Kick-off: long-range camera quadcopter

Long-range FPV pilots ask our dealers for a machine that also lifts cargo. We will build them a camera-piloted quadcopter on 15 inch propellers. Dealers will sell it tested and ready to bind, and the pilot adds only the battery. Plan for 400 a year. It is a premium product, so lifting and sound build come before cost, but waste still matters.

**Lifting.** It carries a 10 kg slung load, on the customer's bridle of 15 mm webbing. It must hover with that load without overheating, drawing no more than 3,300 W from the pack. The structure must stand 2 g with the full load.

**Battery.** Pilots use their own eight-cell packs, 29.6 V nominal and 33.6 V full, up to 170 x 85 mm in plan and 3 kg. The rotors should reach 10,400 rpm unloaded at the nominal voltage.

**Size and mass.** With the propellers turning it stays inside a 900 mm square. Complete with wiring but without its battery, it weighs at most 2.7 kg.

**Camera and radio.** It takes the common 19 mm wide analogue camera with M2 side threads, which the pilot can set anywhere from level to at least 35 degrees up. Video goes out at 5.8 GHz through an SMA antenna. Control is at 915 MHz.

**Spares.** Dealers stock standard parts. Boards must fit the M3 pattern on a 30.5 mm square, and motors the pattern of four M4 on a 30 mm circle.

**Use.** Outdoors in dry weather, from grass and gravel, with dust and firm landings.

**Our shop.** We are a small drone assembler that machines metal in short runs. We cannot cut fibre laminate, and this volume will not pay for moulds.

---

**What 10 kg asks of each rotor**

I allow 2.4 kg for the craft, 3 kg for the pack and 10 kg for the load. That is 15.4 kg, or 151 N, so each rotor holds 38 N in hover and 76 N at 2 g. I size the structure for 83 N a motor, to leave some margin.

A 380 mm disc has 0.113 m² of area, and 38 N through it takes about 450 W in ideal flow. At 55% overall efficiency that is about 825 W from the pack, or 3,300 W for four. At 29.6 V the pack gives 111 A.

**Four rotors, spaced by the battery**

A plus layout would put one rotor straight ahead of the camera, so I set the four in an X.

The pack lies on the top deck, level with the blades, so it sets the spacing. With motors on a 390 mm square, the corner of a 170 x 85 mm pack would be 188 mm from a motor's axis, inside the 190 mm blade radius. I place them 405 mm apart across and 420 mm fore and aft. The corner is then 203 mm away and clears the blades by 13 mm. Neighbouring discs clear each other by 25 and 40 mm.

**Separate arms, hollowed from below**

One plate with all four arms would waste most of its blank, and one bent arm would scrap the frame. I use four arms whose roots nest between a bottom plate and a clamp plate.

Laminate is ruled out, so the plates are 7075-T6, milled and painted. An arm is 10 mm thick and 23.6 mm wide. Left solid it would weigh about 220 g (8,000 mm² x 10 mm x 2.8 g/cm³), and four would bring the craft to 2.8 kg. Pockets from below bring it to about 120 g. They leave a 1.5 mm skin, two side walls and a 1.6 mm zigzag rib against twist.

About 200 mm inboard of the motor, the skin and walls alone have a section modulus near 147 mm³. The stress there is 83 N x 200 mm / 147 mm³ = 113 MPa, far below the alloy's yield of nearly 500 MPa. The price is two hands of arm to make and stock.

**Carrying the bending across the middle**

At the root pins, 270 mm from the motor, the moment is 22 N m. The two 3 mm plates have their middles 13 mm apart, so each carries about 1,700 N. Bolts in clearance holes would let the root creep. Two 4 mm spring pins in each root locate it and take this shear, about 850 N a pin at each plate. A pin is rated at 11.24 kN in double shear.

The load hangs from the bottom plate. Two pairs of slots, 20 x 4 mm to pass the 15 mm webbing, leave 7 mm bridges, 49 mm ahead of and behind the centre, and the webbing loops over them. Their edges are rounded by 1 mm on both faces to spare the webbing.

**A motor that drives the propeller directly**

The stator gives 350 rpm/V with N45SH magnets. On 29.6 V that is 10,360 rpm, so no gearing is needed, but it falls 0.4% short. One turn less on each tooth would overshoot by far. I therefore fit N42SH magnets, which are about 4% weaker (1.30 T against 1.35 T) and give about 363 rpm/V, or 10,700 rpm. The motor then makes 0.026 N m/A: 1.05 N m lasting at 40 A, and 2.1 N m at 80 A. Laden hover should take about 0.9 N m. Full throttle should give about 70 N a rotor, 1.85 times the laden weight.

Wound 42 x 18 mm stators, magnets and bearings are bought. We turn four pieces:
- The base and the bell cap are 6061-T6, milled after turning and anodised.
- The flux ring is S355, because it must carry the magnets' field.
- The shaft is 420 stainless, hardened and ground.

Torque goes from the ring through the cap to a serrated seat under the propeller, so the shaft carries only thrust, side loads and the nut's pull. Two 686 bearings sit 24.5 mm apart. Thrust passes through a steel washer into the lower one, which bears on a shoulder. An O-ring under the shaft's collar only preloads the pair; a shim picked for each motor sets its squeeze.

**Boards under the deck, camera and antennas at the ends**

Hexagonal 6061 standoffs carry a 2.5 mm top plate. Its countersunk screws let the pack lie flat. Straps alone could let the pack slide into the blades, so six nylon stops, 10 mm high, stand round the 170 x 85 mm outline. The plate is 50 mm wide, and an ear on each side reaches out to carry the side stops. Ears, stops and screws add about 11 g. A bought four-channel speed controller, 80 A a channel, sits on silicone grommets under our own flight controller.

The camera tilts in a printed band between two 2 mm cheeks. Pegs in arc slots stop it at 0 and 40 degrees. The band, the nose bumper and the tail holder are PA12, printed in a powder bed, since moulds are out. The tail holder keeps both antennas behind the metal plates.

The craft stands on 25 mm foam pads set 6 mm into the arms, with 13 mm left under the lowest screw heads.

**Leads near the blades**

Three 14 AWG leads lie on each arm under three ties. Two 8 AWG leads run aft to a QS8 plug, which bears 180 A lasting against 111 A in laden hover. They are tied to a lug on the tail holder, which leaves 72 mm free. For flight, the pilot must turn the mated plug up behind the pack and strap it down. Left loose, it lies partly under the rear left propeller. That must not hang on the pilot's memory: the craft's half of the plug needs a fixed mount behind the pack, clear of the discs. Its place has to be worked out with the packs' own leads.

There is no fuse. Pulling the plug cuts all power.

**Building and mending it**

1. Pin the arms to the bottom plate, press on the clamp plate and bolt it down.
2. Fit the stack screws and standoffs.
3. Balance each bell, close the motors and screw them on.
4. Add the boards, bumper, camera, transmitter and tail holder, then tie the leads.
5. Test without propellers.
6. Screw the pack's stops to the top plate, then fit the plate, the pads and last the propellers.

A motor comes off with four screws from below, once its leads are unsoldered and the arm's ties are cut. An arm is slow to change, because the boards and the pinned clamp plate must come off first.

**Check against the brief**

- **10 kg slung load in steady hover:** to be tested. The estimated 0.9 N m against 1.05 N m lasting is a thin margin.
- **3,300 W in laden hover:** to be tested. The rotors' estimate of about 3,300 W lies on the limit, and the boards and radios add 16 W. If the test shows more than 3,300 W, a more efficient propeller must be found.
- **2 g with full load:** met by calculation for the main pieces. The arm sees 113 MPa at 83 N, each sling bridge about 26 MPa at 98 N, and the root pins less than a sixth of their rating. A proof load must confirm the rest of the path, such as the motor bearings.
- **10,400 rpm unloaded:** expected by calculation, 363 rpm/V x 29.6 V = about 10,700. N45SH magnets would stop at 10,360. The weaker ones cost about 4% of the torque per ampere, and even half their gain in speed would reach 10,550. The margin rests on the stator's rating, so the first motors must be measured.
- **900 mm square:** met, 785 x 800 mm.
- **2.7 kg:** met on estimate. The pieces add up to about 2.31 kg, and cables add 0.12 kg. That makes 2.43 kg and leaves 0.27 kg for the plug's mount, adjustable stops and longer cheeks.
- **Pack of 170 x 85 mm and 3 kg:** met for the largest pack, with 13 mm to the blades when the pack is centred. Its 59 N at 2 g, all in the middle of the weakest span, 66 mm long, puts about 35 MPa in the top plate. The stops leave the largest pack 0.5 mm of play on each side. Shifted and turned as far as they let it, its corner still clears the blades by 10 mm. A smaller pack has more play. One only 50 mm wide can turn past the end stops and reach the blades if its straps are slack, so tight straps must still hold it straight. That stays open: the stops must be made adjustable to the pack.
- **Camera tilt to 35 degrees:** met, 40.
- **Camera, SMA, board and motor patterns:** met: a 19 mm camera on M2 screws, a 1/4-36 SMA jack, M3 on a 30.5 mm square and four M4 on a 30 mm circle.
- **Both radio links:** fitted, range to be tested. The control antenna lies only 9 mm behind an aluminium plate. If that costs range, the tail holder must carry it further aft.
- **Dry outdoor use, dust and firm landings:** to be tested. The bay is open, and grit can reach the motors' 0.3 mm air gap. A dust run must settle whether the motors need mesh and the boards a coating.
- **Ready to bind, 400 a year:** the number needs no moulds, but isn't shown. The machine hours for 1,600 arms and 6,400 motor pieces must be worked out. Ready to bind is missed until the plug has its fixed mount.
- **Cost:** not costed.

One more weak spot: the lens stands 9 mm ahead of the cheeks, so a stone or branch that comes between the front arms can hit it. The cheeks must reach past it.

The model below still lacks the plug's mount, adjustable stops and longer cheeks. No craft should go to a dealer before these are in and the laden hover and the proof load are passed.

design.py (build123d, millimetres) builds the pieces and their assembly, and ends with product, the parts list, where each made piece names the folder of its shop programs. Its other words: bodies: what moves as one, the first standing still; joins: how the copies of a body hold; joints: a tree, each at 0 in the pose drawn; holds_by: the pair that keeps a setting, or hand, or load; stops: copies that meet at the end of a range; cables: drawn only; order: each copy with the way it comes from, and how far; show: about six seconds of the product at work; in_place: wound, tied or threaded where it sits; carries: the load of its use; yearly: how many are made in a year; spec: the ratings, loads, sizes and flows of such a product; drives: what moves each axis; tools: tool points with their payload; balances: it walks, flies, swims or balances; tolerances: datums, sizes and fits that matter, by piece. Part 1 of 2:

FILE: design.py
"""15 inch long-range FPV quadcopter. The nose points to -y, the craft's left is +x."""

import math
from functools import cache

from build123d import *


# Layout
MOTOR_X, MOTOR_Y = 202.5, 210
PAD_L, PAD_W, PAD_T, PAD_AT, PAD_PLAY = 30, 18, 25, -35, 0.2  # foam landing pads, each in a recess under its arm
ARM_T, BOTTOM_T, CLAMP_T, TOP_T, CHEEK_T = 10, 3, 3, 2.5, 2  # plate thicknesses
RECESS = 6  # depth of the recesses for the pad and for the motor's screw heads
BAY = 30  # clear height over the clamp plate
ARM_Z = PAD_T - RECESS
BOTTOM_Z = ARM_Z - BOTTOM_T
CLAMP_Z = ARM_Z + ARM_T
DECK_Z = CLAMP_Z + CLAMP_T
TOP_Z = DECK_Z + BAY
M2_CLEAR, M3_CLEAR, M4_CLEAR = 2.4, 3.4, 4.5
STACK = 30.5  # the 30.5 mm M3 square of FPV boards
ARM_BOLT = (32, 36)
ROOT_PINS = ((6, 25.5), (23, 7))  # two spring pins locate each root and pass its shear into both plates
PIN_D, PIN_WALL, PIN_TAPER, PIN_SLOT = 4, 0.8, 0.75, 0.48  # ISO 8752, as fitted
MID_POST, NOSE_POST, TAIL_POST = (18, 35), (19, -100), (13.5, 101)
CENTRE_HOLE = 10  # drains the roots and lets air reach the speed controller
SLING_Y, SLING_SLOT, SLING_BRIDGE, SLING_ROUND = 49, (20, 4), 7, 1  # the load's bridle of 15 mm webbing loops over two rounded bridges in the bottom plate

# Arm: u runs outward from the motor's axis, v toward the nose or the tail
ARM_ANGLE, ARM_W = 45.5, 23.6
ARM_PAD = [(-24, ARM_W / 2, 6), (-11, 22, 10), (5, 22, 14), (36, 7, 5)]  # u, v, corner radius
ARM_FLARE_END = [(-190, ARM_W / 2, 200), (-241, 15, 80)]
ARM_FLARE_SIDE = [(-247, -15, 60), (-218, -ARM_W / 2, 100)]
ROOT_GAP, ROOT_END, ROOT_SIDE, ROOT_NOSE = 0.15, 28, 24, 21  # the four roots nest, just clear of each other
ARM_SHAFT_HOLE = 12
ARM_SKIN, RIB_T, POCKET_R = 1.5, 1.6, 3  # pockets under the arm leave a skin, two walls and a zigzag rib against twist
TRUSS_AT, TRUSS_PITCH, TRUSS_HALF = -52, 26, (10.6, 10.4, 10.1, 9.8, 9.5, 9.2, 9.2, 10.2)  # the rib's corners; the walls thicken toward the root
MOTOR_RECESS = [(-17.5, 13.6), (-10.1, 19.5), (4.3, 19.5), (33.5, 5.4)]  # u, v
ROOT_POCKET = [(11, 26), (27.5, 12), (37.5, 27), (26, 30)]  # x, y
TIES_AT = (-54, -112, -188)

# Plates: half outlines as x, y, corner radius
LOBE = [(30, 0, 12), (33, 12, 30), (44, 36, 7), (33, 48, 7)]
CLAMP_WAIST = (18, 42, 8)
BOTTOM_NOSE = [(12, -114, 6), (24, -104, 5), (24, -96, 3), (17.5, -90, 4), (17.5, -48, 4)]
BOTTOM_TAIL = [(21.5, 48, 4), (21.5, 148, 2), (8.5, 148, 2), (8.5, 134, 5)]
VTX_WINDOW = (18, 20)  # lets air reach the video transmitter
WINDOW_R = 4
TOP_EDGE = [(0, -104, 25), (16, -107.5, 4), (23.5, -104, 3), (23.5, -96, 3), (17.8, -92, 3), (17.8, -62.5, 2), (25, -57, 3),
            (25, -12, 6), (50.5, -5, 4), (50.5, 5, 4), (25, 12, 6), (22.5, 38, 80), (20.5, 71, 2), (18.5, 74, 2), (19, 108, 2)]
TOP_ARCHES = [(0, 87, 7, 13.5), (-7.8, 65.5, 7.5, 12), (7.8, 65.5, 7.5, 12), (-7.8, -27, 8, 12), (7.8, -27, 8, 12), (0, -44.5, 7, 15)]  # x, y, width, length
TOP_OVAL = (0, -4, 7, 15)
TOP_SLOTS = [(0, 44, 6, 16), (-7.4, 20.5, 3.5, 9), (7.4, 20.5, 3.5, 9), (-2.9, -76, 3.4, 20), (2.9, -76, 3.4, 20)]
OPENING_R = 1.2
PACK_W, PACK_L, STOP_D, STOP_H, STOP_X, STOP_PLAY = 85, 170, 6, 10, 7.5, 0.5  # stops round the largest pack keep it out of the blades
COUNTERSINK_D = 6.72  # ISO 10642 M3: the heads lie flush, so that the battery rests on the whole deck
ARM_NUT, STACK_NUT = (7, 4.6, 10, 0.8), (5.5, 2.4)  # across flats, height, and the flange's diameter and edge
INSERT_D, INSERT_L, INSERT_HOLE = 4, 4, 6  # heat-set M3 inserts, by which bumper and tail holder are screwed to the bottom plate
NOSE_INSERT, TAIL_INSERT = (6, -109.5), (12, 144)
CAP_HEADS = {2: 3.8, 3: 5.5}
POST_AF, POST_FACE, POST_THREAD, POST_DRILL = 5.5, 5.3, 8, 10  # hexagonal standoffs, tapped M3 in both ends

# Camera and nose
CAMERA_Y, CAMERA_Z, CAMERA_TILT = -107.5, ARM_Z + 22, 40  # height and range
CAMERA_W, CAMERA_FRONT, CAMERA_BACK, CAMERA_THREAD = 19, 3.5, 12.5, 4  # 19 mm micro camera; its M2 side threads are brass inserts, drawn as part of its case
LENS_D, LENS_NECK, LENS_L, LENS_REACH = 14, 12, 15, 22.5
LENS_BEZEL, LENS_RIBS, LENS_RIB_D = 2, 12, 1  # a plain rim, and flutes behind it for focusing
HOLDER_W, HOLDER_H, HOLDER_L, HOLDER_PLAY = 24, 25, 13, 0.15  # play on each side of the camera
HOLDER_SLIT, HOLDER_LEAD_IN = 2, 0.6  # the slit band springs over the camera, and the screws close it
PEG_D, PEG_L, PEG_R, PEG_SLOT = 4, 1.8, 9, 4.6  # the pegs' arc slots end the tilt
TAB_Y, TAB_L, TAB_PLAY, TAB_ROUND, TAB_SHORT, RELIEF_D = -91.5, 9, 0.4, 0.8, 0.2, 2.4
CHEEK_X = HOLDER_W / 2 + CHEEK_T / 2
CHEEK_BACK, CHEEK_TIP, CHEEK_BROW, CHEEK_NOSE_H = -82, -121, -104, 10
CHEEK_WINDOW = (-91, 8, 24)  # y, length, height
BUMPER_H, BUMPER_SLEEVE, SLEEVE_BORE, BUMPER_PLAY = 13, 9.6, 6.8, 0.3
BUMPER_WING = [(23.6, -101.5), (21, -110), (15.5, -119)]
CHIN_BACK, CHIN_FRONT, CHIN_H, CHIN_TONGUE = -110, -117, 6, (21, 4.5)

# Motor, 42 x 18 stator, 12 slots, 14 poles; heights from its mounting face
MOTOR_PCD = 30  # 30 x 30 cross pattern, M4
BASE_D, BASE_T, BASE_EDGE = 44, 6, 0.5
BASE_SLOT_R, BASE_SLOT_W, BASE_SLOT_ARC = 15.5, 6, 28
NOTCH_W, NOTCH_AT, NOTCH_R = 12, 11, 3
COLUMN_D, COLUMN_FOOT, COLUMN_H, COLUMN_BORE, GLUE_PLAY = 17, 20, 30.5, 11.4, 0.06
BEARING_BORE, BEARING_D, BEARING_W, BEARING_RACE = 6, 13, 5, 8.2  # 686, shielded, C3 clearance
BALLS, BALL_D, BALL_PLAY, SHIELD_T = 8, 2.2, 0.02, 0.3
BEARING_PRESS, JOURNAL_PLAY = 0.014, 0.01  # an N6 seat in the base; the bell's shaft slides in by hand
BEARING_SEAT, JOURNAL_D = BEARING_D - BEARING_PRESS, BEARING_BORE - JOURNAL_PLAY
LOW_BEARING_Z, LEAD_IN = 1, 0.3
TOP_BEARING_Z = COLUMN_H - BEARING_W
STATOR_D, STATOR_H, STATOR_Z, SLOTS = 42, 18, 11, 12
YOKE_D, TOOTH_W, SHOE_T, SLOT_MOUTH = 22.4, 4, 1.4, 2
COIL_IN, COIL_OUT, COIL_END, COIL_GAP = 11.6, 19, 2.6, 0.3
LINK_R, LINK_W, LINK_T, TAIL_D, TAIL_REACH = 15, 3, 1.4, 2, 20  # the coils' links and their three tails
POLES, AIR_GAP, MAGNET_T, MAGNET_W, MAGNET_GLUE = 14, 0.3, 2, 7.6, 0.02
BELL_D, RING_H = 50, 21
RING_BORE = STATOR_D + 2 * (AIR_GAP + MAGNET_T)
SPIGOT_H, FINGER_H, SPIGOT_BORE, SPIGOT_PRESS, POCKET_PLAY = 2, 1.5, 43, 0.04, 0.2
CAP_Z = STATOR_Z + STATOR_H + SPIGOT_H  # heights of the cap run from its shoulder
CAP_CEILING, CAP_RIM, CAP_RIM_W, CAP_CROWN, CAP_SEAT_H = 1.6, 2.6, 3, 5.2, 6.5
CAP_SEAT_D = 23  # reaches under the outer wall of the propeller's hub
SPOKES, SPOKE_W, VENT_IN, VENT_OUT, VENT_R = 6, 4.5, 12.5, 20.5, 2.2
SERRATIONS, SERRATION_DEPTH = 24, 0.3
SEAT_Z = CAP_Z + CAP_SEAT_H
ORING_CORD, ORING_GAP = 1, 0.75  # under the collar it preloads the bearings; thrust goes by the washer, steel on steel
SHIM_D, SHIM_BORE, SHIM_T = 8, 6.05, 0.2  # picked for each motor from 0.1 to 0.7 in steps of 0.1, so that the O-ring's gap holds within 0.05
PUTTY_W, PUTTY_T, PUTTY_L, PUTTY_AT = 2, 1.5, 4, ((0.5, 0), (5.5, 12))  # each bell is spun and balanced in two planes to ISO 21940 G6.3; pole and height of each dab
SHAFT_Z = LOW_BEARING_Z  # heights of the shaft run from its lower end
SHAFT_D, SHAFT_L, SHAFT_THREAD, SHAFT_EDGE = 6, 57.5, 13.5, 0.7
COLLAR_D, SHAFT_SEAT_D, SHAFT_PRESS = 10, 6.5, 0.02
SHAFT_TAP, SHAFT_DRILL, CENTRE_D = 8.5, 10.5, 2.5
COLLAR_Z = COLUMN_H + SHIM_T + ORING_GAP - SHAFT_Z
SHAFT_SEAT_Z = CAP_Z + CAP_CEILING - SHAFT_Z
SHAFT_SEAT_END = SEAT_Z - SHAFT_Z - 0.5
WASHER_D, WASHER_BORE, WASHER_T = 8, 3.2, 0.8  # touches the inner ring only

# Propeller, a stock 15 x 7 with three blades; its bore centres on the plain part of the stud
BLADES, HUB_D, HUB_H, HUB_BORE, HUB_DRAFT = 3, 24, 10, 6.02, 1
HUB_POCKET_R, HUB_POCKET_W, HUB_POCKET_ARC, HUB_POCKET_H = 7.5, 3, 24, 7.5  # between the blades
BLADE = [  # radius, chord, blade angle, lead of the middle, height of the middle, thickness; the root flares into the hub
    (5, 20.6, 0, 0, 4.3, 7.8), (9.5, 18.8, 3, 0, 4.5, 7.2), (14, 18.6, 10, 0.2, 5.1, 6),
    (20, 20, 19, 0.5, 5.9, 4.9), (32, 25.5, 24, 1, 6.8, 4.1), (44, 31, 25, 1.3, 7.4, 3.8),
    (57, 34.5, 24, 1.5, 7.9, 3.6), (70, 36.5, 22, 1.6, 8, 3.4), (83, 36, 19, 1.8, 8, 3.2), (96, 34, 16.5, 1.9, 8, 3),
    (109, 31.5, 14.6, 2, 8, 2.8), (122, 29, 13.1, 2, 8.1, 2.5), (135, 25.5, 11.9, 1.9, 8.2, 2.3), (148, 22.5, 10.8, 1.6, 8.4, 2),
    (162, 19.5, 9.9, 1.2, 8.6, 1.8), (176, 16, 9.1, 0.6, 8.8, 1.5), (190, 12, 8.5, 0, 9, 1.3)]
AEROFOIL = [(0, 0), (0.06, 0.5), (0.16, 0.85), (0.32, 1), (0.5, 0.9), (0.75, 0.52), (1, 0)]  # share of the chord, share of the thickness
BLADE_EDGE, BLADE_BELLY, CAMBER = 0.8, 3.2, 0.04  # a section is at most the belly thicker than its edges, so these fill out toward the root
NUT_AF, NUT_FLANGE, NUT_FLANGE_T, NUT_HEX_H, NUT_H = 10, 14.2, 1.1, 5.7, 9  # DIN 6926; drawn to 2 kN, which the hub bears for good
ROTORS = [  # name, side, end, hand (1 is anticlockwise from above), blade angle
    ("front left", 1, -1, -1, 75), ("front right", -1, -1, 1, 101), ("rear right", -1, 1, -1, 18), ("rear left", 1, 1, 1, 38)]

# Board stack
BOARD_T, BOARD_HOLE, BOARD_R, STACK_SCREW_L = 1.6, 4, 4, 45
GROMMET_D, GROMMET_FLANGE = 5.4, 4
GROMMET_H = 2 * GROMMET_FLANGE + BOARD_T
ESC_Z = DECK_Z + STACK_NUT[1] + GROMMET_FLANGE
FC_Z = ESC_Z + GROMMET_H
ESC_W, ESC_L, FET, TVS, PAD_H = 52, 56, (5, 6, 1), (7, 6, 2.3), 0.5
PHASE_X, PHASE_YS, PHASE_PAD = 23.5, (3.5, 10.5, 17.5), (5, 5.5)
BATTERY_PAD_AT, BATTERY_PAD = (9, 24.5), (12, 7)
FC_W, FC_L = 44, 48
SOCKET_DEPTH, SOCKET_H, PLUG_IN, PLUG_OUT, PLUG_H, PLUG_GRIP = 4.25, 2.9, 3, 2, 1.9, 0.05  # JST SH, 1 mm pitch
FC_SOCKETS = {"stack": (8, -4, -1), "camera": (3, 6.5, -1), "receiver": (4, -5.5, 1), "video": (6, 4.5, 1)}  # ways, x, end of the board
SOCKET_SETBACK = 0.7
CAN_D, CAN_L, CAN_Y, CAN_LEAD, CAN_PITCH, CAN_REACH = 18, 27, 31, 1, 7.5, 7
CAN_TAPE, CAN_TAPE_Y, CAN_LIFT = (10, 9, 2.5), 37, 1
CAN_Z = DECK_Z + CAN_LIFT + CAN_D / 2
SOLDER_Z = ESC_Z + BOARD_T + PAD_H

# Video transmitter and receiver
VTX_Y, VTX_W, VTX_BASE_H, VTX_FIN_H, VTX_FINS, VTX_THREAD = 77, 37, 7, 6, 7, 5
SPACER_D, SPACER_H = 6, 5
VTX_Z = ARM_Z + SPACER_H
RX_Y, RX_SIZE, TAPE_T = 117, (20, 14, 4.5), 1

# Tail
TAIL_W, TAIL_WALL, TAIL_FRONT, TAIL_BACK, TAIL_R, TAIL_SLEEVE = 32, 3, 140, 162, 4, 9.6
TAIL_H, TOWER_W, SHOULDER_H, SHOULDER_Y = 22, 14, 11.5, 122  # the battery leads lie on the low shoulder beside the tower of the antenna
SMA_Y, SMA_Z, ANTENNA_RISE = 164, ARM_Z + 15, 15  # height and rise
SMA_D, SMA_PITCH, SMA_AF, SMA_WALL, SMA_THREAD, SMA_NUT_T, SMA_BOSS_D, SMA_BOSS_L = 6.35, 0.706, 8, 2.5, 8.5, 1.8, 13, 5  # SMA, 1/4-36
ANTENNA_L, STALK_D, HEAD_D, HEAD_L = 142, 4, 15, 19
DIPOLE_Y, DIPOLE_Z, DIPOLE_SPAN, DIPOLE_D, DIPOLE_HUB_D, DIPOLE_HUB_L, DIPOLE_BARB = 158.5, ARM_Z + 3.8, 154, 2.2, 5, 30, 0.3
DIPOLE_JAW_L, DIPOLE_SLIT, DIPOLE_MOUTH_L = 10.5, 1, 1.7  # a slit makes the lower jaw a spring
DIPOLE_TIE_X, DIPOLE_TIE_LOOP, DIPOLE_TIE_R = 10.5, (7.5, 8), 2.5  # two ties shut the clip; their inside length and height
DIPOLE_TIE_Y = DIPOLE_Y + (DIPOLE_HUB_D - DIPOLE_TIE_LOOP[0]) / 2
POWER_AT, POWER_YAW = (12.5, 165, ARM_Z + 22), 7
POWER_W, POWER_H, POWER_L, POWER_HOOD, POWER_PITCH, POWER_PIN, POWER_MOUTH = 28, 14, 22, 14, 14, 8, 12  # QS8, standing on edge

# Leads and ties
PHASE_D, BATTERY_D, WIRE_D, PHASE_PITCH = 3.5, 6, 0.8, 3.6
TIE_W, TIE_T, TIE_HEAD = 2.5, 1, (3.6, 4.7, 5)
TIE_WAY = 0.7  # room round a tie in its channel
SLEEVE_T, SLEEVE_L, SLEEVE_AT = 0.4, 26, 18  # heat-shrink over the splices where the leads leave a motor
LEAD_TIE_Y, LEAD_TIE_H, LUG_T, LUG_HEAD = 94, 28, 3, (2.5, 1.5)  # the battery leads are tied to a lug ahead of the rear left standoff
LUG_X = TAIL_POST[0] - TAIL_SLEEVE / 2
TIED_PITCH = BATTERY_D + 0.2

UP = (Align.CENTER, Align.CENTER, Align.MIN)
DOWN = (Align.CENTER, Align.CENTER, Align.MAX)
QUADRANTS = [(side, end) for _, side, end, _, _ in ROTORS]


def four(x, y):
    return [(side * x, end * y) for side, end in QUADRANTS]


def pair(x, y):
    return [(x, y), (-x, y)]


def polar(radius, angle):
    return radius * math.cos(math.radians(angle)), radius * math.sin(math.radians(angle))


def on_arm(x, y):
    """A point of the craft's plan in the coordinates of the rear left arm."""
    point = Vector(x - MOTOR_X, y - MOTOR_Y).rotate(Axis.Z, -ARM_ANGLE)
    return point.X, point.Y


def mirrored(half):
    """A whole outline from its half on the +x side."""
    return half + [(-x, y, r) for x, y, r in reversed(half) if x]


def outline(corners):
    """A face inside corners given as x, y, radius."""
    with BuildSketch(mode=Mode.PRIVATE) as sketch:
        with BuildLine():
            FilletPolyline([c[:2] for c in corners], radius=[c[2] for c in corners], close=True)
        make_face()
    return sketch.sketch


def turned(profile):
    """The half section of a round piece, from points given as radius, height."""
    with BuildSketch(Plane.XZ, mode=Mode.PRIVATE) as sketch:
        with BuildLine():
            Polyline(profile, close=True)
        make_face()
    return sketch.sketch


STACK_HOLES = four(STACK / 2, STACK / 2)
END_POSTS = pair(*NOSE_POST) + pair(*TAIL_POST)
VTX_HOLES = [(x, VTX_Y + y) for x, y in STACK_HOLES]
PIN_HOLES = [place for pin in ROOT_PINS for place in four(*pin)]
INSERTS = pair(*NOSE_INSERT) + pair(*TAIL_INSERT)
SLING_SLOTS = four((SLING_BRIDGE + SLING_SLOT[1]) / 2, SLING_Y)
TOP_HOLES = four(*MID_POST) + END_POSTS
PACK_STOPS = pair(PACK_W / 2 + STOP_PLAY + STOP_D / 2, 0) + four(STOP_X, PACK_L / 2 + STOP_PLAY + STOP_D / 2)
MOTOR_HOLES = [polar(MOTOR_PCD / 2, 45 + 90 * k) for k in range(4)]
TAB_SLOT = (TAB_L + 2 * TAB_ROUND, CHEEK_T + TAB_PLAY)  # the tab's corners stand just clear of the round ends
LOBES = [(x, -y, r) for x, y, r in reversed(LOBE[1:])] + LOBE


# ---------------------------------------------------------------- frame

def arm_pockets():
    """The triangles between the turns of the rib, and one pocket amid the root's bolts."""
    turns = [(TRUSS_AT - k * TRUSS_PITCH, (-1) ** k * half) for k, half in enumerate(TRUSS_HALF)]
    corners = [(turns[0][0], -turns[0][1]), *turns, (turns[-1][0], -turns[-1][1])]
    with BuildSketch(mode=Mode.PRIVATE) as pockets:
        for triangle in zip(corners, corners[1:], corners[2:]):
            with BuildSketch(mode=Mode.PRIVATE) as bay:
                add(outline([(u, v, 0) for u, v in triangle]))
                offset(amount=-RIB_T / 2)
                fillet(bay.vertices(), POCKET_R)
            add(bay.sketch)
        add(outline([(*on_arm(x, y), POCKET_R) for x, y in ROOT_POCKET]))
    return pockets.sketch


def make_arm():
    root = [(*on_arm(x, y), 1) for x, y in ((ROOT_GAP, ROOT_END), (ROOT_GAP, ROOT_NOSE), (ROOT_NOSE, ROOT_GAP), (ROOT_SIDE, ROOT_GAP))]
    with BuildPart() as arm:
        with BuildSketch():
            add(outline(ARM_PAD[::-1] + ARM_FLARE_END + root + ARM_FLARE_SIDE + [(u, -v, r) for u, v, r in ARM_PAD]))
            Circle(ARM_SHAFT_HOLE / 2, mode=Mode.SUBTRACT)
            add(cooling_slots(), mode=Mode.SUBTRACT)
            with Locations(*MOTOR_HOLES, on_arm(*ARM_BOLT)):
                Circle(M4_CLEAR / 2, mode=Mode.SUBTRACT)
            with Locations(on_arm(*MID_POST), on_arm(STACK / 2, STACK / 2)):
                Circle(M3_CLEAR / 2, mode=Mode.SUBTRACT)
            with Locations([on_arm(*pin) for pin in ROOT_PINS]):
                Circle(PIN_D / 2, mode=Mode.SUBTRACT)
        extrude(amount=ARM_T, dir=(0, 0, 1))
        extrude(arm_pockets(), amount=ARM_T - ARM_SKIN, dir=(0, 0, 1), mode=Mode.SUBTRACT)
        with BuildSketch():
            add(outline([(u, -v, POCKET_R) for u, v in MOTOR_RECESS] + [(u, v, POCKET_R) for u, v in MOTOR_RECESS[::-1]]))
            with Locations((PAD_AT, 0)):
                RectangleRounded(PAD_L + 2 * PAD_PLAY, PAD_W + 2 * PAD_PLAY, POCKET_R)
        extrude(amount=RECESS, dir=(0, 0, 1), mode=Mode.SUBTRACT)
    return arm.part


def make_mirrored_arm():
    with BuildPart() as arm:
        mirror(make_arm(), about=Plane.XZ)
    return arm.part


def make_bottom_plate():
    with BuildPart() as plate:
        with BuildSketch():
            add(outline(mirrored(BOTTOM_NOSE + LOBES + BOTTOM_TAIL)))
            Circle(CENTRE_HOLE / 2, mode=Mode.SUBTRACT)
            with Locations(four(*ARM_BOLT)):
                Circle(M4_CLEAR / 2, mode=Mode.SUBTRACT)
            with Locations(STACK_HOLES + TOP_HOLES + VTX_HOLES + INSERTS):
                Circle(M3_CLEAR / 2, mode=Mode.SUBTRACT)
            with Locations(PIN_HOLES):
                Circle(PIN_D / 2, mode=Mode.SUBTRACT)
            with Locations(pair(CHEEK_X, TAB_Y)):
                SlotOverall(*TAB_SLOT, rotation=90, mode=Mode.SUBTRACT)
            with Locations((0, VTX_Y)):
                RectangleRounded(*VTX_WINDOW, WINDOW_R, mode=Mode.SUBTRACT)
        extrude(amount=BOTTOM_T, dir=(0, 0, 1))
        with BuildSketch():
            with Locations(SLING_SLOTS):
                SlotOverall(*SLING_SLOT, rotation=90)
        extrude(amount=BOTTOM_T, mode=Mode.SUBTRACT)
        fillet(plate.edges(Select.LAST).filter_by(Plane.XY), SLING_ROUND)
    return plate.part


def make_clamp_plate():
    x, y, r = CLAMP_WAIST
    with BuildPart() as plate:
        with BuildSketch():
            add(outline(mirrored([(x, -y, r)] + LOBES + [CLAMP_WAIST])))
            Circle(CENTRE_HOLE / 2, mode=Mode.SUBTRACT)
            with Locations(four(*ARM_BOLT)):
                Circle(M4_CLEAR / 2, mode=Mode.SUBTRACT)
            with Locations(STACK_HOLES + four(*MID_POST)):
                Circle(M3_CLEAR / 2, mode=Mode.SUBTRACT)
            with Locations(PIN_HOLES):
                Circle(PIN_D / 2, mode=Mode.SUBTRACT)
        extrude(amount=CLAMP_T, dir=(0, 0, 1))
    return plate.part


def make_top_plate():
    """The pilot's straps and grip pad hold a pack of up to 170 x 85 on it, between six stops that keep the largest 10 mm or more from the discs; a narrow one still depends on tight straps."""
    with BuildPart() as plate:
        with BuildSketch():
            add(outline(mirrored(TOP_EDGE)))
            with Locations(pair(CHEEK_X, TAB_Y)):
                SlotOverall(*TAB_SLOT, rotation=90, mode=Mode.SUBTRACT)
            for x, y, width, length in TOP_ARCHES:  # round toward the tail, square toward the nose
                with Locations((x, y + (length - width) / 2)):
                    Circle(width / 2, mode=Mode.SUBTRACT)
                low, high = y - length / 2, y + (length - width) / 2
                add(outline([(x - width / 2, low, OPENING_R), (x + width / 2, low, OPENING_R), (x + width / 2, high, 0), (x - width / 2, high, 0)]), mode=Mode.SUBTRACT)
            with Locations(PACK_STOPS):
                Circle(M3_CLEAR / 2, mode=Mode.SUBTRACT)
            x, y, width, length = TOP_OVAL
            with Locations((x, y)):
                SlotOverall(length, width, rotation=90, mode=Mode.SUBTRACT)
            for x, y, width, length in TOP_SLOTS:
                with Locations((x, y)):
                    RectangleRounded(width, length, OPENING_R, mode=Mode.SUBTRACT)
        extrude(amount=TOP_T, dir=(0, 0, 1))
        with Locations([(x, y, TOP_T) for x, y in TOP_HOLES]):
            CounterSinkHole(M3_CLEAR / 2, COUNTERSINK_D / 2, counter_sink_angle=90)
    return plate.part


def make_camera_cheek():
    """Drawn flat: its x is the craft's y, its y the craft's height."""
    front, back, notch = TAB_Y - TAB_L / 2, TAB_Y + TAB_L / 2, ARM_Z + CHIN_H + BUMPER_PLAY
    foot, head = BOTTOM_Z + TAB_SHORT, TOP_Z + TOP_T - TAB_SHORT
    lost = math.degrees((PEG_SLOT - PEG_D) / 2 / PEG_R)
    with BuildPart() as cheek:
        with BuildSketch():
            add(outline([
                (CHEEK_BACK, ARM_Z, 1), (CHEEK_BACK, TOP_Z, 1), (back, TOP_Z, 0), (back, head, 0.5), (front, head, 0.5), (front, TOP_Z, 0),
                (CHEEK_BROW, TOP_Z, 3), (CHEEK_TIP, CAMERA_Z + CHEEK_NOSE_H / 2, 5), (CHEEK_TIP, CAMERA_Z - CHEEK_NOSE_H / 2, 5), (CHIN_FRONT, notch, 2),
                (CHIN_BACK + 2, notch, 1.5), (CHIN_BACK + 2, ARM_Z, 1), (front, ARM_Z, 0), (front, foot, 0.5), (back, foot, 0.5), (back, ARM_Z, 0)]))
            with Locations([(y + way * RELIEF_D / 2, z) for y, way in ((front, -1), (back, 1)) for z in (ARM_Z, TOP_Z)]):
                Circle(RELIEF_D / 2, mode=Mode.SUBTRACT)  # reliefs let the shoulders seat
            with Locations((CAMERA_Y, CAMERA_Z)):
                Circle(M2_CLEAR / 2, mode=Mode.SUBTRACT)
            SlotArc(Edge.make_circle(PEG_R, Plane((CAMERA_Y, CAMERA_Z)), 90 - CAMERA_TILT + lost, 90 - lost), PEG_SLOT, mode=Mode.SUBTRACT)
            with Locations((CHEEK_WINDOW[0], (ARM_Z + TOP_Z) / 2)):
                RectangleRounded(*CHEEK_WINDOW[1:], WINDOW_R - 1, mode=Mode.SUBTRACT)
        extrude(amount=CHEEK_T, dir=(0, 0, 1))
    return cheek.part


def standoff(length):
    with BuildPart() as post:
        with BuildSketch():
            RegularPolygon(POST_AF / 2, 6, major_radius=False)
        extrude(amount=length)
        face = POST_FACE / 2
        revolve(turned([(0, 0), (face, 0), (face + 1, 1), (face + 1, length - 1), (face, length), (0, length)]).faces(), Axis.Z, mode=Mode.INTERSECT)
        with Locations(Plane.XY.offset(length), Plane.YX):
            Cylinder(1.5, POST_THREAD, align=DOWN, mode=Mode.SUBTRACT)
            Cylinder(1.25, POST_DRILL, align=DOWN, mode=Mode.SUBTRACT)
    return post.part


def make_short_standoff():
    return standoff(BAY)


def make_long_standoff():
    return standoff(TOP_Z - ARM_Z)


def make_landing_pad():
    with BuildPart() as pad:
        with BuildSketch():
            RectangleRounded(PAD_L, PAD_W, POCKET_R)
        extrude(amount=PAD_T)
    return pad.part


# ---------------------------------------------------------------- printed pieces

def make_nose_bumper():
    """Stands on the bottom plate, round the front standoffs; the cheeks lie over its chin."""
    inside = CHEEK_X + CHEEK_T / 2 + BUMPER_PLAY
    with BuildPart() as bumper:
        with BuildSketch():
            with Locations(NOSE_POST):
                Circle(BUMPER_SLEEVE / 2)
            Polygon((inside, NOSE_POST[1]), (inside, BUMPER_WING[-1][1]), *BUMPER_WING[::-1], align=None)
            with Locations(NOSE_POST):
                Circle(SLEEVE_BORE / 2, mode=Mode.SUBTRACT)
            mirror(about=Plane.YZ)
        extrude(amount=BUMPER_H, dir=(0, 0, 1))
        with Locations((0, (CHIN_BACK + CHIN_FRONT) / 2, 0)):
            Box(2 * inside, CHIN_BACK - CHIN_FRONT, CHIN_H, align=UP)
        with Locations((0, CHIN_BACK + CHIN_TONGUE[1] / 2, 0)):
            Box(*CHIN_TONGUE, CHIN_H, align=UP)
        with Locations(pair(*NOSE_INSERT)):
            Cylinder(INSERT_D / 2, CHIN_H, align=UP, mode=Mode.SUBTRACT)
    return bumper.part


def make_camera_holder():
    """A band round the camera that fills the room between the cheeks; the tilt axis is x."""
    with BuildPart() as holder:
        with BuildSketch(Plane.XZ.offset(CAMERA_FRONT)):
            RectangleRounded(HOLDER_W, HOLDER_H, 1.5)
            Rectangle(CAMERA_W + 2 * HOLDER_PLAY, CAMERA_W + 2 * HOLDER_PLAY, mode=Mode.SUBTRACT)
        extrude(amount=-HOLDER_L)
        chamfer(holder.faces().sort_by(Axis.Y)[-1].inner_wires().edges(), HOLDER_LEAD_IN)
        Box(HOLDER_SLIT, 2 * HOLDER_L, HOLDER_H, align=DOWN, mode=Mode.SUBTRACT)
        with Locations((0, 0, PEG_R)):
            with Locations(pair((HOLDER_W + PEG_L) / 2, 0)):
                Cylinder(PEG_D / 2, PEG_L, rotation=(0, 90, 0))
        Cylinder(M2_CLEAR / 2, HOLDER_W, rotation=(0, 90, 0), mode=Mode.SUBTRACT)
    return holder.part


def sma_plane(floor=0.0):
    """The outer face of the wall that carries the SMA jack; its z is the antenna's axis."""
    return Plane((0, SMA_Y, SMA_Z - floor), (1, 0, 0), (0, *polar(1, ANTENNA_RISE)))


def dipole_loop(grown=0.0):
    """The inside of a tie round the dipole's hub and both jaws, as y and height over the bottom plate."""
    length, height = DIPOLE_TIE_LOOP
    with BuildSketch(mode=Mode.PRIVATE) as loop:
        with Locations((DIPOLE_TIE_Y, height / 2)):
            RectangleRounded(length + 2 * grown, height + 2 * grown, DIPOLE_TIE_R + grown)
    return loop.sketch


def make_tail_holder():
    """Two sleeves on the rear standoffs and two walls carry a block for both antennas."""
    post_y, seat, throat = TAIL_POST[1], DIPOLE_HUB_D / 2 + 0.05, DIPOLE_HUB_D / 2 - DIPOLE_BARB
    behind, neck = post_y + TAIL_SLEEVE / 2, LEAD_TIE_Y - (TIE_W + TIE_WAY) / 2
    with BuildPart() as holder:
        with BuildSketch():
            add(outline(mirrored([(TAIL_W / 2, TAIL_FRONT, 0), (TAIL_W / 2, TAIL_BACK, TAIL_R)])))
        extrude(amount=SHOULDER_H, dir=(0, 0, 1))
        with Locations((0, (TAIL_FRONT + TAIL_BACK) / 2)):
            Box(TOWER_W, TAIL_BACK - TAIL_FRONT, TAIL_H, align=UP)
        with BuildSketch(Plane.YZ.offset(TAIL_W / 2 - TAIL_WALL), Plane.YZ.offset(-TAIL_W / 2)):
            Polygon((post_y, 0), (TAIL_FRONT, 0), (TAIL_FRONT, SHOULDER_H), (SHOULDER_Y, SHOULDER_H), (behind, TAIL_H), (post_y, TAIL_H), align=None)
        extrude(amount=TAIL_WALL)
        with BuildSketch(Plane.YZ.offset(LUG_X)):  # the lug's head keeps the battery leads' tie on
            with Locations((neck, LEAD_TIE_H)):
                Rectangle(post_y - neck, 2 * TIED_PITCH, align=(Align.MIN, Align.CENTER))
                Rectangle(LUG_HEAD[0], 2 * (TIED_PITCH + LUG_HEAD[1]), align=(Align.MAX, Align.CENTER))
        extrude(amount=LUG_T)
        with Locations(pair(*TAIL_POST)):
            Cylinder(TAIL_SLEEVE / 2, TOP_Z - ARM_Z - BUMPER_PLAY, align=UP)
            Cylinder(SLEEVE_BORE / 2, TOP_Z, align=UP, mode=Mode.SUBTRACT)
        with Locations(pair(*TAIL_INSERT)):
            Cylinder(INSERT_D / 2, INSERT_HOLE, align=UP, mode=Mode.SUBTRACT)
        with Locations(sma_plane(ARM_Z)):
            Cylinder(SMA_BOSS_D / 2, SMA_BOSS_L, align=DOWN)  # stands proud, so that a spanner reaches the nut
            Cylinder(SMA_D / 2 + 0.15, SMA_WALL, align=DOWN, mode=Mode.SUBTRACT)
        with BuildSketch(sma_plane(ARM_Z).offset(-SMA_WALL)):  # the jack's hexagon can't turn in its well
            RegularPolygon(SMA_AF / 2 + 0.2, 6, major_radius=False)
        extrude(amount=TAIL_FRONT - SMA_Y - SMA_BOSS_L, mode=Mode.SUBTRACT)
        with BuildSketch(Plane.YZ):  # the dipole snaps in from behind
            with Locations((DIPOLE_Y, DIPOLE_Z - ARM_Z)):
                Circle(seat)
                Rectangle(TAIL_H, 2 * throat, align=(Align.MIN, Align.CENTER))
            with Locations((DIPOLE_Y, DIPOLE_Z - ARM_Z - seat)):
                Rectangle(DIPOLE_JAW_L, DIPOLE_SLIT, align=(Align.MAX, Align.MIN))
            with Locations((TAIL_BACK, DIPOLE_Z - ARM_Z)):
                Polygon((-DIPOLE_MOUTH_L, -throat), (0, -seat - 0.2), (0, seat + 0.2), (-DIPOLE_MOUTH_L, throat), align=None)
        extrude(amount=TAIL_W, both=True, mode=Mode.SUBTRACT)
        with BuildSketch(Plane.YZ.offset(DIPOLE_TIE_X), Plane.YZ.offset(-DIPOLE_TIE_X)):  # channels for the dipole's ties
            add(dipole_loop(TIE_T + TIE_WAY))
            add(dipole_loop(), mode=Mode.SUBTRACT)
        extrude(amount=(TIE_W + TIE_WAY) / 2, both=True, mode=Mode.SUBTRACT)
        with Locations((0, DIPOLE_Y, 0)):  # way of the dipole's lead
            Box(4, TAIL_H, DIPOLE_Z - ARM_Z + 1.5, align=(Align.CENTER, Align.MAX, Align.MIN), mode=Mode.SUBTRACT)
    return holder.part


# ---------------------------------------------------------------- motor

def cooling_slots():
    with BuildSketch(mode=Mode.PRIVATE) as slots:
        for middle in (-90, 0, 90):
            SlotArc(Edge.make_circle(BASE_SLOT_R, Plane.XY, middle - BASE_SLOT_ARC / 2, middle + BASE_SLOT_ARC / 2), BASE_SLOT_W)
    return slots.sketch


def base_openings():
    """Three cooling slots, and the notch through which the leads leave toward the body."""
    with BuildSketch(mode=Mode.PRIVATE) as openings:
        add(cooling_slots())
        with Locations((-NOTCH_AT, 0)):
            RectangleRounded(BASE_D / 2 - NOTCH_AT + NOTCH_R + 1, NOTCH_W, NOTCH_R, align=(Align.MAX, Align.CENTER))
    return openings.sketch


def make_motor_base():
    bearing, bore, column = BEARING_SEAT / 2, COLUMN_BORE / 2, (COLUMN_D - GLUE_PLAY) / 2
    with BuildPart() as base:
        revolve(turned([
            (bearing + LEAD_IN, 0), (BASE_D / 2 - BASE_EDGE, 0), (BASE_D / 2, BASE_EDGE), (BASE_D / 2, BASE_T - BASE_EDGE), (BASE_D / 2 - BASE_EDGE, BASE_T),
            (COLUMN_FOOT / 2, BASE_T), (COLUMN_FOOT / 2, STATOR_Z), (column, STATOR_Z), (column, COLUMN_H - BASE_EDGE), (column - BASE_EDGE, COLUMN_H),
            (bearing + LEAD_IN, COLUMN_H), (bearing, COLUMN_H - LEAD_IN), (bearing, TOP_BEARING_Z), (bore, TOP_BEARING_Z),
            (bore, LOW_BEARING_Z + BEARING_W), (bearing, LOW_BEARING_Z + BEARING_W), (bearing, LEAD_IN)]).faces(), Axis.Z)
        with BuildSketch():
            add(base_openings())
            with Locations(MOTOR_HOLES):
                Circle(2)
        extrude(amount=BASE_T, dir=(0, 0, 1), mode=Mode.SUBTRACT)
    return base.part


def make_stator_core():
    with BuildPart() as core:
        with BuildSketch():
            Circle(STATOR_D / 2)
            Circle(STATOR_D / 2 - SHOE_T, mode=Mode.SUBTRACT)
            with PolarLocations(STATOR_D / 2, SLOTS, 180 / SLOTS):
                Rectangle(4 * SHOE_T, SLOT_MOUTH, mode=Mode.SUBTRACT)
            Circle(YOKE_D / 2)
            with PolarLocations(COLUMN_D / 2, SLOTS):
                Rectangle((STATOR_D - COLUMN_D - SHOE_T) / 2, TOOTH_W, align=(Align.MIN, Align.CENTER))
            Circle(COLUMN_D / 2, mode=Mode.SUBTRACT)
        extrude(amount=STATOR_H)
    return core.part


def make_stator_winding():
    """Twelve coils, the links under them, and the three tails to which the leads are spliced."""
    with BuildPart() as coil:
        for radius in (COIL_IN, COIL_OUT):
            width = 2 * radius * math.tan(math.pi / SLOTS) - COIL_GAP
            with BuildSketch(Plane((radius, 0, STATOR_H / 2), (0, 1, 0), (1, 0, 0))):
                RectangleRounded(width, STATOR_H + 2 * COIL_END, min(0.4 * width, 3.4))
        loft()
        Box(STATOR_D, TOOTH_W, STATOR_H, align=UP, mode=Mode.SUBTRACT)
    low = SLEEVE_T + PHASE_PITCH / 2 - STATOR_Z
    with BuildPart() as winding:
        with BuildSketch(Plane.XY.offset(-COIL_END + 0.4)):
            Circle(LINK_R + LINK_W / 2)
            Circle(LINK_R - LINK_W / 2, mode=Mode.SUBTRACT)
        extrude(amount=-LINK_T)
        with PolarLocations(0, SLOTS):
            add(coil.part)
        for y in (-PHASE_PITCH, 0, PHASE_PITCH):
            with BuildLine(Plane.XZ.offset(-y)) as tail:
                FilletPolyline((-LINK_R + 0.3, -COIL_END - 0.5), (-LINK_R + 0.3, low), (-TAIL_REACH, low), radius=TAIL_D)
            with BuildSketch(Plane(tail.line @ 0, z_dir=tail.line % 0)):
                Circle(TAIL_D / 2)
            sweep()
    return winding.part


def cap_vents():
    with BuildSketch(mode=Mode.PRIVATE) as vents:
        Circle(VENT_OUT)
        Circle(VENT_IN, mode=Mode.SUBTRACT)
        with PolarLocations(VENT_OUT / 2 + 1, SPOKES):
            Rectangle(VENT_OUT, SPOKE_W, mode=Mode.SUBTRACT)
        fillet(vents.vertices(), VENT_R)
    return vents.sketch


def make_bell_cap():
    rim, spigot, bore, low = BELL_D / 2, (RING_BORE + SPIGOT_PRESS) / 2, SHAFT_SEAT_D / 2, -SPIGOT_H - FINGER_H
    with BuildPart() as cap:
        revolve(turned([
            (bore + LEAD_IN, CAP_CEILING), (SPIGOT_BORE / 2 - CAP_CEILING, CAP_CEILING),
            (SPIGOT_BORE / 2, 0), (SPIGOT_BORE / 2, low), (spigot - LEAD_IN, low), (spigot, low + LEAD_IN), (spigot, 0), (rim, 0), (rim, CAP_RIM - BASE_EDGE),
            (rim - BASE_EDGE, CAP_RIM), (rim - CAP_RIM_W / 2, CAP_RIM), (rim - CAP_RIM_W, CAP_RIM + 1), (CAP_SEAT_D / 2, CAP_CROWN), (CAP_SEAT_D / 2, CAP_SEAT_H),
            (bore, CAP_SEAT_H), (bore, CAP_CEILING + LEAD_IN)]).faces(), Axis.Z)
        extrude(cap_vents(), amount=CAP_SEAT_H, dir=(0, 0, 1), mode=Mode.SUBTRACT)
        with Locations((0, 0, -SPIGOT_H)):
            with PolarLocations(SPIGOT_BORE / 2, POLES):  # the fingers left between these pockets space the magnets
                Box(4 * MAGNET_T, MAGNET_W + POCKET_PLAY, FINGER_H, align=DOWN, mode=Mode.SUBTRACT)
        with Locations((0, 0, CAP_SEAT_H)):
            with PolarLocations(CAP_SEAT_D / 4 + 1, SERRATIONS):  # grip the propeller's hub
                Box(CAP_SEAT_D / 2 - 1, SERRATION_DEPTH * math.sqrt(2), SERRATION_DEPTH * math.sqrt(2), rotation=(45, 0, 0), mode=Mode.SUBTRACT)
    return cap.part


def make_flux_ring():
    with BuildPart() as ring:
        with BuildSketch():
            Circle(BELL_D / 2)
            Circle(RING_BORE / 2, mode=Mode.SUBTRACT)
        extrude(amount=RING_H)
        chamfer(ring.edges().filter_by(GeomType.CIRCLE).sort_by(SortBy.RADIUS)[:2], LEAD_IN)
    return ring.part


def make_magnet():
    with BuildPart() as magnet:
        with BuildSketch():
            Circle(RING_BORE / 2 - MAGNET_GLUE)
            Circle(RING_BORE / 2 - MAGNET_T, mode=Mode.SUBTRACT)
            Rectangle(BELL_D, MAGNET_W, align=(Align.MIN, Align.CENTER), mode=Mode.INTERSECT)
        extrude(amount=STATOR_H)
    return magnet.part


def make_balancing_putty():
    """A dab on the flux ring, between two magnets."""
    with BuildPart() as dab:
        with BuildSketch():
            Circle(RING_BORE / 2)
            Circle(RING_BORE / 2 - PUTTY_T, mode=Mode.SUBTRACT)
            Rectangle(BELL_D, PUTTY_W, align=(Align.MIN, Align.CENTER), mode=Mode.INTERSECT)
        extrude(amount=PUTTY_L)
    return dab.part


def make_motor_shaft():
    r, journal, seat = SHAFT_D / 2, JOURNAL_D / 2, (SHAFT_SEAT_D + SHAFT_PRESS) / 2
    with BuildPart() as shaft:
        revolve(turned([
            (0, 0), (journal - LEAD_IN, 0), (journal, LEAD_IN), (journal, COLLAR_Z),
            (COLLAR_D / 2, COLLAR_Z), (COLLAR_D / 2, SHAFT_SEAT_Z), (seat, SHAFT_SEAT_Z), (seat, SHAFT_SEAT_END - 0.7), (r, SHAFT_SEAT_END),
            (r, SHAFT_L - SHAFT_EDGE), (r - SHAFT_EDGE, SHAFT_L), (CENTRE_D / 2, SHAFT_L), (0, SHAFT_L - CENTRE_D / 2 * math.sqrt(3))]).faces(), Axis.Z)
        Cylinder(1.5, SHAFT_TAP, align=UP, mode=Mode.SUBTRACT)
        Cylinder(1.25, SHAFT_DRILL, align=UP, mode=Mode.SUBTRACT)
    return shaft.part


# ---------------------------------------------------------------- propellers

def camber_point(row, share, hand):
    """A point of a blade's camber line, at a share of the chord behind the leading edge."""
    radius, chord, angle, lead, height, _ = row
    ahead, above = polar((0.5 - share) * chord, angle)
    return Vector(radius, hand * (lead + ahead), height + above + 4 * CAMBER * chord * share * (1 - share))


def blade_section(row, hand):
    edge = max(BLADE_EDGE, row[5] - BLADE_BELLY)
    half = [Vector(0, 0, (edge + (row[5] - edge) * full) / 2) for _, full in AEROFOIL]
    line = [camber_point(row, share, hand) for share, _ in AEROFOIL]
    back, face = [p + h for p, h in zip(line, half)], [p - h for p, h in zip(line, half)]
    shares = [share for share, _ in AEROFOIL]
    return Face(Wire([Edge.make_spline(back, parameters=shares), Edge.make_line(back[-1], face[-1]), Edge.make_spline(face, parameters=shares), Edge.make_line(face[0], back[0])]))


def propeller(hand):
    lean = math.tan(math.radians(HUB_DRAFT))
    with BuildPart() as blade:
        loft([blade_section(row, hand) for row in BLADE])
    with BuildPart() as pocket:
        for height in (0, HUB_POCKET_H):
            with BuildSketch(Plane.XY.offset(height)):
                SlotArc(Edge.make_circle(HUB_POCKET_R, Plane.XY, -HUB_POCKET_ARC / 2, HUB_POCKET_ARC / 2), HUB_POCKET_W - 2 * height * lean)
        loft(ruled=True)
    with BuildPart() as prop:
        Cone(HUB_D / 2, HUB_D / 2 - HUB_H * lean, HUB_H, align=UP, rotation=(0, 0, 180 / BLADES))
        fillet(prop.edges().group_by(Axis.Z)[-1], 1)
        with PolarLocations(0, BLADES):
            add(blade.part)
        with PolarLocations(0, BLADES, 180 / BLADES):
            add(pocket.part, mode=Mode.SUBTRACT)
        Cylinder(HUB_BORE / 2, HUB_H, align=UP, mode=Mode.SUBTRACT)
    return prop.part


def make_propeller_ccw():
    return propeller(1)


def make_propeller_cw():
    return propeller(-1)


# ---------------------------------------------------------------- electronics

def board_outline(width, length):
    with BuildSketch(mode=Mode.PRIVATE) as sketch:
        RectangleRounded(width, length, BOARD_R)
        with Locations(STACK_HOLES):
            Circle(BOARD_HOLE / 2, mode=Mode.SUBTRACT)
    return sketch.sketch


def make_flight_controller():
    with BuildPart() as board:
        extrude(board_outline(FC_W, FC_L), amount=BOARD_T)
    return board.part


def make_speed_controller():
    with BuildPart() as esc:
        extrude(board_outline(ESC_W, ESC_L), amount=BOARD_T)
        for face in (Plane.XY.offset(BOARD_T), Plane.YX.rotated((0, 0, 90))):
            with Locations(face):
                with GridLocations(STACK + 3, FET[1] + 1, 2, 3):  # power transistors
                    Box(*FET, align=UP)
                with GridLocations(FET[0] + 1, STACK + 1, 4, 2):
                    Box(*FET, align=UP)
                with GridLocations(12, 12, 2, 2):  # a processor or a gate driver for each channel
                    Box(5, 5, 0.9, align=UP)
        with GridLocations(3.2, 0, 8, 1):  # ceramic capacitors
            Box(2.5, 3.2, 2.5, align=DOWN)
        with Locations((0, BATTERY_PAD_AT[1])):  # TVS diode across the battery pads
            Box(*TVS, align=DOWN)
        with Locations((0, 0, BOARD_T)):
            with Locations([p for y in PHASE_YS for p in four(PHASE_X, y)]):
                Box(*PHASE_PAD, PAD_H, align=UP)
            with Locations(pair(*BATTERY_PAD_AT)):
                Box(*BATTERY_PAD, PAD_H, align=UP)
    return esc.part


def make_capacitor():
    """Lies along y; its leads step down to the battery pads."""
    low = SOLDER_Z + CAN_LEAD / 2 - CAN_Z
    with BuildPart() as can:
        Cylinder(CAN_D / 2, CAN_L, align=UP, rotation=(-90, 0, 0))
        fillet(can.edges().filter_by(GeomType.CIRCLE), 1)
        for way in (0.5, -0.5):
            with BuildLine(Plane.YZ.offset(way * CAN_PITCH)) as wire:
                FilletPolyline((1, 0), (-1, 0), (-2.5, low), (-CAN_REACH, low), radius=CAN_LEAD)
            with BuildSketch(Plane(wire.line @ 0, z_dir=wire.line % 0)):
                Circle(CAN_LEAD / 2)
            sweep()
    return can.part


def make_capacitor_tape():
    """Drawn as the capacitor presses it in; it keeps the shaking off the leads."""
    with BuildPart() as tape:
        Box(*CAN_TAPE, align=UP)
        with Locations((0, 0, CAN_Z - DECK_Z)):
            Cylinder(CAN_D / 2, CAN_L, rotation=(90, 0, 0), mode=Mode.SUBTRACT)
    return tape.part


def make_grommet():
    with BuildPart() as grommet:
        Cylinder(GROMMET_D / 2, GROMMET_H, align=UP)
        chamfer(grommet.edges().filter_by(GeomType.CIRCLE), 0.6)
        with BuildSketch(Plane.XY.offset(GROMMET_FLANGE)):
            Circle(GROMMET_D)
            Circle(BOARD_HOLE / 2, mode=Mode.SUBTRACT)
        extrude(amount=BOARD_T, mode=Mode.SUBTRACT)
        Cylinder(1.5, GROMMET_H, align=UP, mode=Mode.SUBTRACT)
    return grommet.part


@cache
def make_socket(ways):
    """JST SH side-entry socket; its mouth lies at y = 0 and faces +y."""
    with BuildPart() as socket:
        Box(ways + 2, SOCKET_DEPTH, SOCKET_H, align=(Align.CENTER, Align.MAX, Align.MIN))
        with Locations((0, 0, SOCKET_H / 2)):
            Box(ways + 0.8, PLUG_IN, PLUG_H, align=(Align.CENTER, Align.MAX, Align.CENTER), mode=Mode.SUBTRACT)
    return socket.part


@cache
def make_plug(ways):
    with BuildPart() as plug:
        with Locations((0, 0, SOCKET_H / 2)):
            Box(ways + 0.8 + PLUG_GRIP, PLUG_IN, PLUG_H, align=(Align.CENTER, Align.MAX, Align.CENTER))
            Box(ways + 2, PLUG_OUT, SOCKET_H - 0.4, align=(Align.CENTER, Align.MIN, Align.CENTER))
    return plug.part

def make_camera():
    """Looks along -y; the tilt axis is x."""
    with BuildPart() as camera:
        with BuildSketch(Plane.XZ.offset(CAMERA_FRONT)):
            RectangleRounded(CAMERA_W, CAMERA_W, 2)
        extrude(amount=-CAMERA_FRONT - CAMERA_BACK)
        with Locations(Plane.XZ):
            Cylinder(LENS_NECK / 2, LENS_REACH, align=UP)
        with Locations(Plane.XZ.offset(LENS_REACH)):
            Cylinder(LENS_D / 2, LENS_L, align=DOWN)
            Cone(LENS_D / 2 - 3, LENS_D / 2 - 1.2, 1, align=DOWN, mode=Mode.SUBTRACT)
        with Locations(Plane.XZ.offset(LENS_REACH - LENS_BEZEL)):
            with PolarLocations(LENS_D / 2, LENS_RIBS, 180 / LENS_RIBS):
                Cylinder(LENS_RIB_D / 2, LENS_L - LENS_BEZEL, align=DOWN, mode=Mode.SUBTRACT)
        with Locations(Plane.XZ.offset(-CAMERA_BACK)):  # its lead's socket
            Box(5, SOCKET_H, PLUG_OUT, align=DOWN)
        with Locations(Plane.YZ.offset(CAMERA_W / 2), Plane.ZY.offset(CAMERA_W / 2)):
            Cylinder(1, CAMERA_THREAD + 1, align=DOWN, mode=Mode.SUBTRACT)
    return camera.part


def make_video_transmitter():
    with BuildPart() as vtx:
        with BuildSketch():
            RectangleRounded(VTX_W, VTX_W, 3)
            with Locations(STACK_HOLES):
                Circle(1.5, mode=Mode.SUBTRACT)
        extrude(amount=VTX_BASE_H)
        with Locations((0, 3, VTX_BASE_H)):
            with GridLocations(3.8, 0, VTX_FINS, 1):
                Box(1.4, VTX_W - 8, VTX_FIN_H, align=UP)
        with Locations((0, -VTX_W / 2 + 3, VTX_BASE_H)):  # its harness's socket
            Box(8, SOCKET_H, SOCKET_DEPTH, align=UP)
        with Locations((0, VTX_W / 2, VTX_BASE_H - 2)):  # MMCX socket
            Cylinder(1.8, 4, align=UP, rotation=(-90, 0, 0))
    return vtx.part


def make_receiver():
    with BuildPart() as receiver:
        Box(*RX_SIZE, align=UP)
        fillet(receiver.edges().filter_by(Axis.X), 1.2)
    return receiver.part


def make_receiver_tape():
    with BuildPart() as tape:
        Box(RX_SIZE[0] - 2, RX_SIZE[1] - 3, TAPE_T, align=UP)
    return tape.part


def make_sma_jack():
    with BuildPart() as jack:
        Cylinder(SMA_D / 2, SMA_WALL + SMA_THREAD, align=UP)
        with BuildSketch():
            RegularPolygon(SMA_AF / 2, 6, major_radius=False)
        extrude(amount=-2)
        Cylinder(2, 9, align=DOWN)
    return jack.part


def make_sma_nut():
    with BuildPart() as nut:
        with BuildSketch():
            RegularPolygon(SMA_AF / 2, 6, major_radius=False)
            Circle(SMA_D / 2, mode=Mode.SUBTRACT)
        extrude(amount=SMA_NUT_T)
    return nut.part


def make_video_antenna():
    """Its origin lies on the face that meets the jack's end."""
    with BuildPart() as antenna:
        with BuildSketch(Plane.XY.offset(-4)):
            RegularPolygon(SMA_AF / 2, 6, major_radius=False)
        extrude(amount=6)
        Cone(STALK_D / 2 + 1, STALK_D / 2, 22, align=UP)
        Cylinder(STALK_D / 2, ANTENNA_L - HEAD_L, align=UP)
        head, neck = HEAD_D / 2, ANTENNA_L - HEAD_L
        revolve(outline([(0, neck - 1, 0), (STALK_D / 2 + 1, neck - 1, 0), (head, neck + 2, 3), (head, ANTENNA_L, 2), (0, ANTENNA_L, 0)]).rotate(Axis.X, 90).faces(), Axis.Z)
        Cylinder(SMA_D / 2, 4, align=DOWN, mode=Mode.SUBTRACT)
    return antenna.part


def make_dipole():
    with BuildPart() as dipole:
        Cylinder(DIPOLE_D / 2, DIPOLE_SPAN - 2, rotation=(0, 90, 0))
        Cylinder(DIPOLE_HUB_D / 2, DIPOLE_HUB_L, rotation=(0, 90, 0))
        with Locations(pair(DIPOLE_SPAN / 2 - 5, 0)):  # end caps
            Cylinder(DIPOLE_D / 2 + 0.4, 10, rotation=(0, 90, 0))
        Cylinder(1.4, 8, align=UP, rotation=(90, 0, 0))
    return dipole.part


def make_battery_plug():
    """QS8 with its hood; the leads enter at z = 0, the mouth faces +z."""
    def section(width, height):
        return outline([(-width / 2, -height / 2, 3), (width / 2, -height / 2, height / 2 - 1), (width / 2, height / 2, height / 2 - 1), (-width / 2, height / 2, 3)])
    with BuildPart() as plug:
        for height, less in ((0, 4), (POWER_HOOD, 0)):
            with BuildSketch(Plane.XY.offset(height)):
                add(section(POWER_W - less, POWER_H - less))
        loft(ruled=True)
        with BuildSketch(Plane.XY.offset(POWER_HOOD)):
            add(section(POWER_W, POWER_H))
        extrude(amount=POWER_L, dir=(0, 0, 1))
        with BuildSketch(Plane.XY.offset(POWER_HOOD + POWER_L)):
            add(section(POWER_W - 2, POWER_H - 2))
            with Locations(pair(POWER_PITCH / 2, 0)):
                Circle(POWER_PIN / 2, mode=Mode.SUBTRACT)
        extrude(amount=POWER_MOUTH, dir=(0, 0, -1), mode=Mode.SUBTRACT)
    return plug.part


def make_lead_sleeve():
    """Shrunk on a motor's three leads, which run along -x; it lies on z = 0."""
    with BuildPart() as sleeve:
        with BuildSketch(Plane.YZ):
            with Locations((0, SLEEVE_T + PHASE_PITCH / 2)):
                SlotCenterToCenter(2 * PHASE_PITCH, PHASE_PITCH + 2 * SLEEVE_T)
                SlotCenterToCenter(2 * PHASE_PITCH, PHASE_PITCH, mode=Mode.SUBTRACT)
        extrude(amount=-SLEEVE_L)
    return sleeve.part


def make_arm_tie():
    """Drawn tight round an arm and its three leads; the arm runs along x."""
    half, top = ARM_W / 2, ARM_T + PHASE_D + 0.15
    with BuildPart() as tie:
        with BuildSketch(Plane.YZ):
            inside = Polygon((-half, 0), (half, 0), (half, ARM_T), (PHASE_PITCH + 0.6, top), (-PHASE_PITCH - 0.6, top), (-half, ARM_T), align=None)
            offset(amount=TIE_T)
            add(inside, mode=Mode.SUBTRACT)
        extrude(amount=TIE_W / 2, both=True)
        with Locations((0, half + TIE_HEAD[0] / 2, ARM_T - TIE_HEAD[2] / 2)):
            Box(TIE_HEAD[1], TIE_HEAD[0], TIE_HEAD[2])
    return tie.part


def make_battery_tie():
    """Drawn tight round both battery leads and the tail holder's lug; its origin lies amid the lug's inner face."""
    with BuildPart() as tie:
        with BuildSketch(Plane.XZ):
            inside = outline([(LUG_T, -TIED_PITCH, 0), (LUG_T, TIED_PITCH, 0), (-TIED_PITCH, TIED_PITCH, BATTERY_D / 2), (-TIED_PITCH, -TIED_PITCH, BATTERY_D / 2)])
            add(inside)
            offset(amount=TIE_T)
            add(inside, mode=Mode.SUBTRACT)
        extrude(amount=TIE_W / 2, both=True)
        with Locations((-TIE_HEAD[2] / 2, 0, TIED_PITCH)):
            Box(*TIE_HEAD[::-1], align=UP)
    return tie.part


def make_dipole_tie():
    with BuildPart() as tie:
        with BuildSketch(Plane.YZ):
            add(dipole_loop(TIE_T))
            add(dipole_loop(), mode=Mode.SUBTRACT)
        extrude(amount=TIE_W / 2, both=True)
        with Locations((0, DIPOLE_TIE_Y, 0)):
            Box(TIE_HEAD[1], TIE_HEAD[2], TIE_HEAD[0], align=DOWN)
    return tie.part


# ---------------------------------------------------------------- standard parts

@cache
def make_button_screw(d, length):
    head, high = 1.9 * d, 0.55 * d
    with BuildPart() as screw:
        with BuildSketch(Plane.XZ):
            with BuildLine():
                Polyline((0.39 * d, high), (0, high), (0, -length), (0.38 * d, -length), (d / 2, 0.12 * d - length), (d / 2, 0), (head / 2, 0), (head / 2, 0.15 * high))
                RadiusArc((head / 2, 0.15 * high), (0.39 * d, high), -head / 2)
            make_face()
        revolve(axis=Axis.Z)
        with BuildSketch(Plane.XY.offset(high)):
            RegularPolygon(0.32 * d, 6, major_radius=False)
        extrude(amount=-0.6 * high, mode=Mode.SUBTRACT)
    return screw.part


def make_countersunk_screw(d, length):
    head = 1.12 * d
    with BuildPart() as screw:
        revolve(turned([(0, 0), (head, 0), (d / 2, d / 2 - head), (d / 2, 0.1 * d - length), (0.4 * d, -length), (0, -length)]).faces(), Axis.Z)
        with BuildSketch():
            RegularPolygon(0.32 * d, 6, major_radius=False)
        extrude(amount=-0.37 * d, mode=Mode.SUBTRACT)
    return screw.part


def make_cap_screw(d, length):
    with BuildPart() as screw:
        Cylinder(CAP_HEADS[d] / 2, d, align=UP)
        Cylinder(d / 2, length, align=DOWN)
        with BuildSketch(Plane.XY.offset(d)):
            RegularPolygon(0.375 * d, 6, major_radius=False)
        extrude(amount=-0.55 * d, mode=Mode.SUBTRACT)
    return screw.part


def make_ring(outside, bore, height):
    with BuildPart() as ring:
        Cylinder(outside / 2, height, align=UP)
        Cylinder(bore / 2, height, align=UP, mode=Mode.SUBTRACT)
    return ring.part


BALL_PITCH_R = (BEARING_BORE + BEARING_D) / 4


def make_inner_ring():
    with BuildPart() as ring:
        add(make_ring(BEARING_RACE, BEARING_BORE, BEARING_W))
        with Locations((0, 0, BEARING_W / 2)):
            Torus(BALL_PITCH_R, BALL_D / 2 + BALL_PLAY, mode=Mode.SUBTRACT)
    return ring.part


def make_outer_ring():
    # The balls and both shields are drawn as part of this ring, without a cage
    with BuildPart() as ring:
        add(make_ring(BEARING_D, BEARING_RACE + 0.4, BEARING_W))
        with Locations((0, 0, BEARING_W / 2)):
            Cylinder(2 * BALL_PITCH_R - BEARING_RACE / 2, BEARING_W - 2 * SHIELD_T, mode=Mode.SUBTRACT)
            with PolarLocations(BALL_PITCH_R, BALLS, 180 / BALLS):
                Sphere(BALL_D / 2, rotation=(0, 90, 0))
    return ring.part
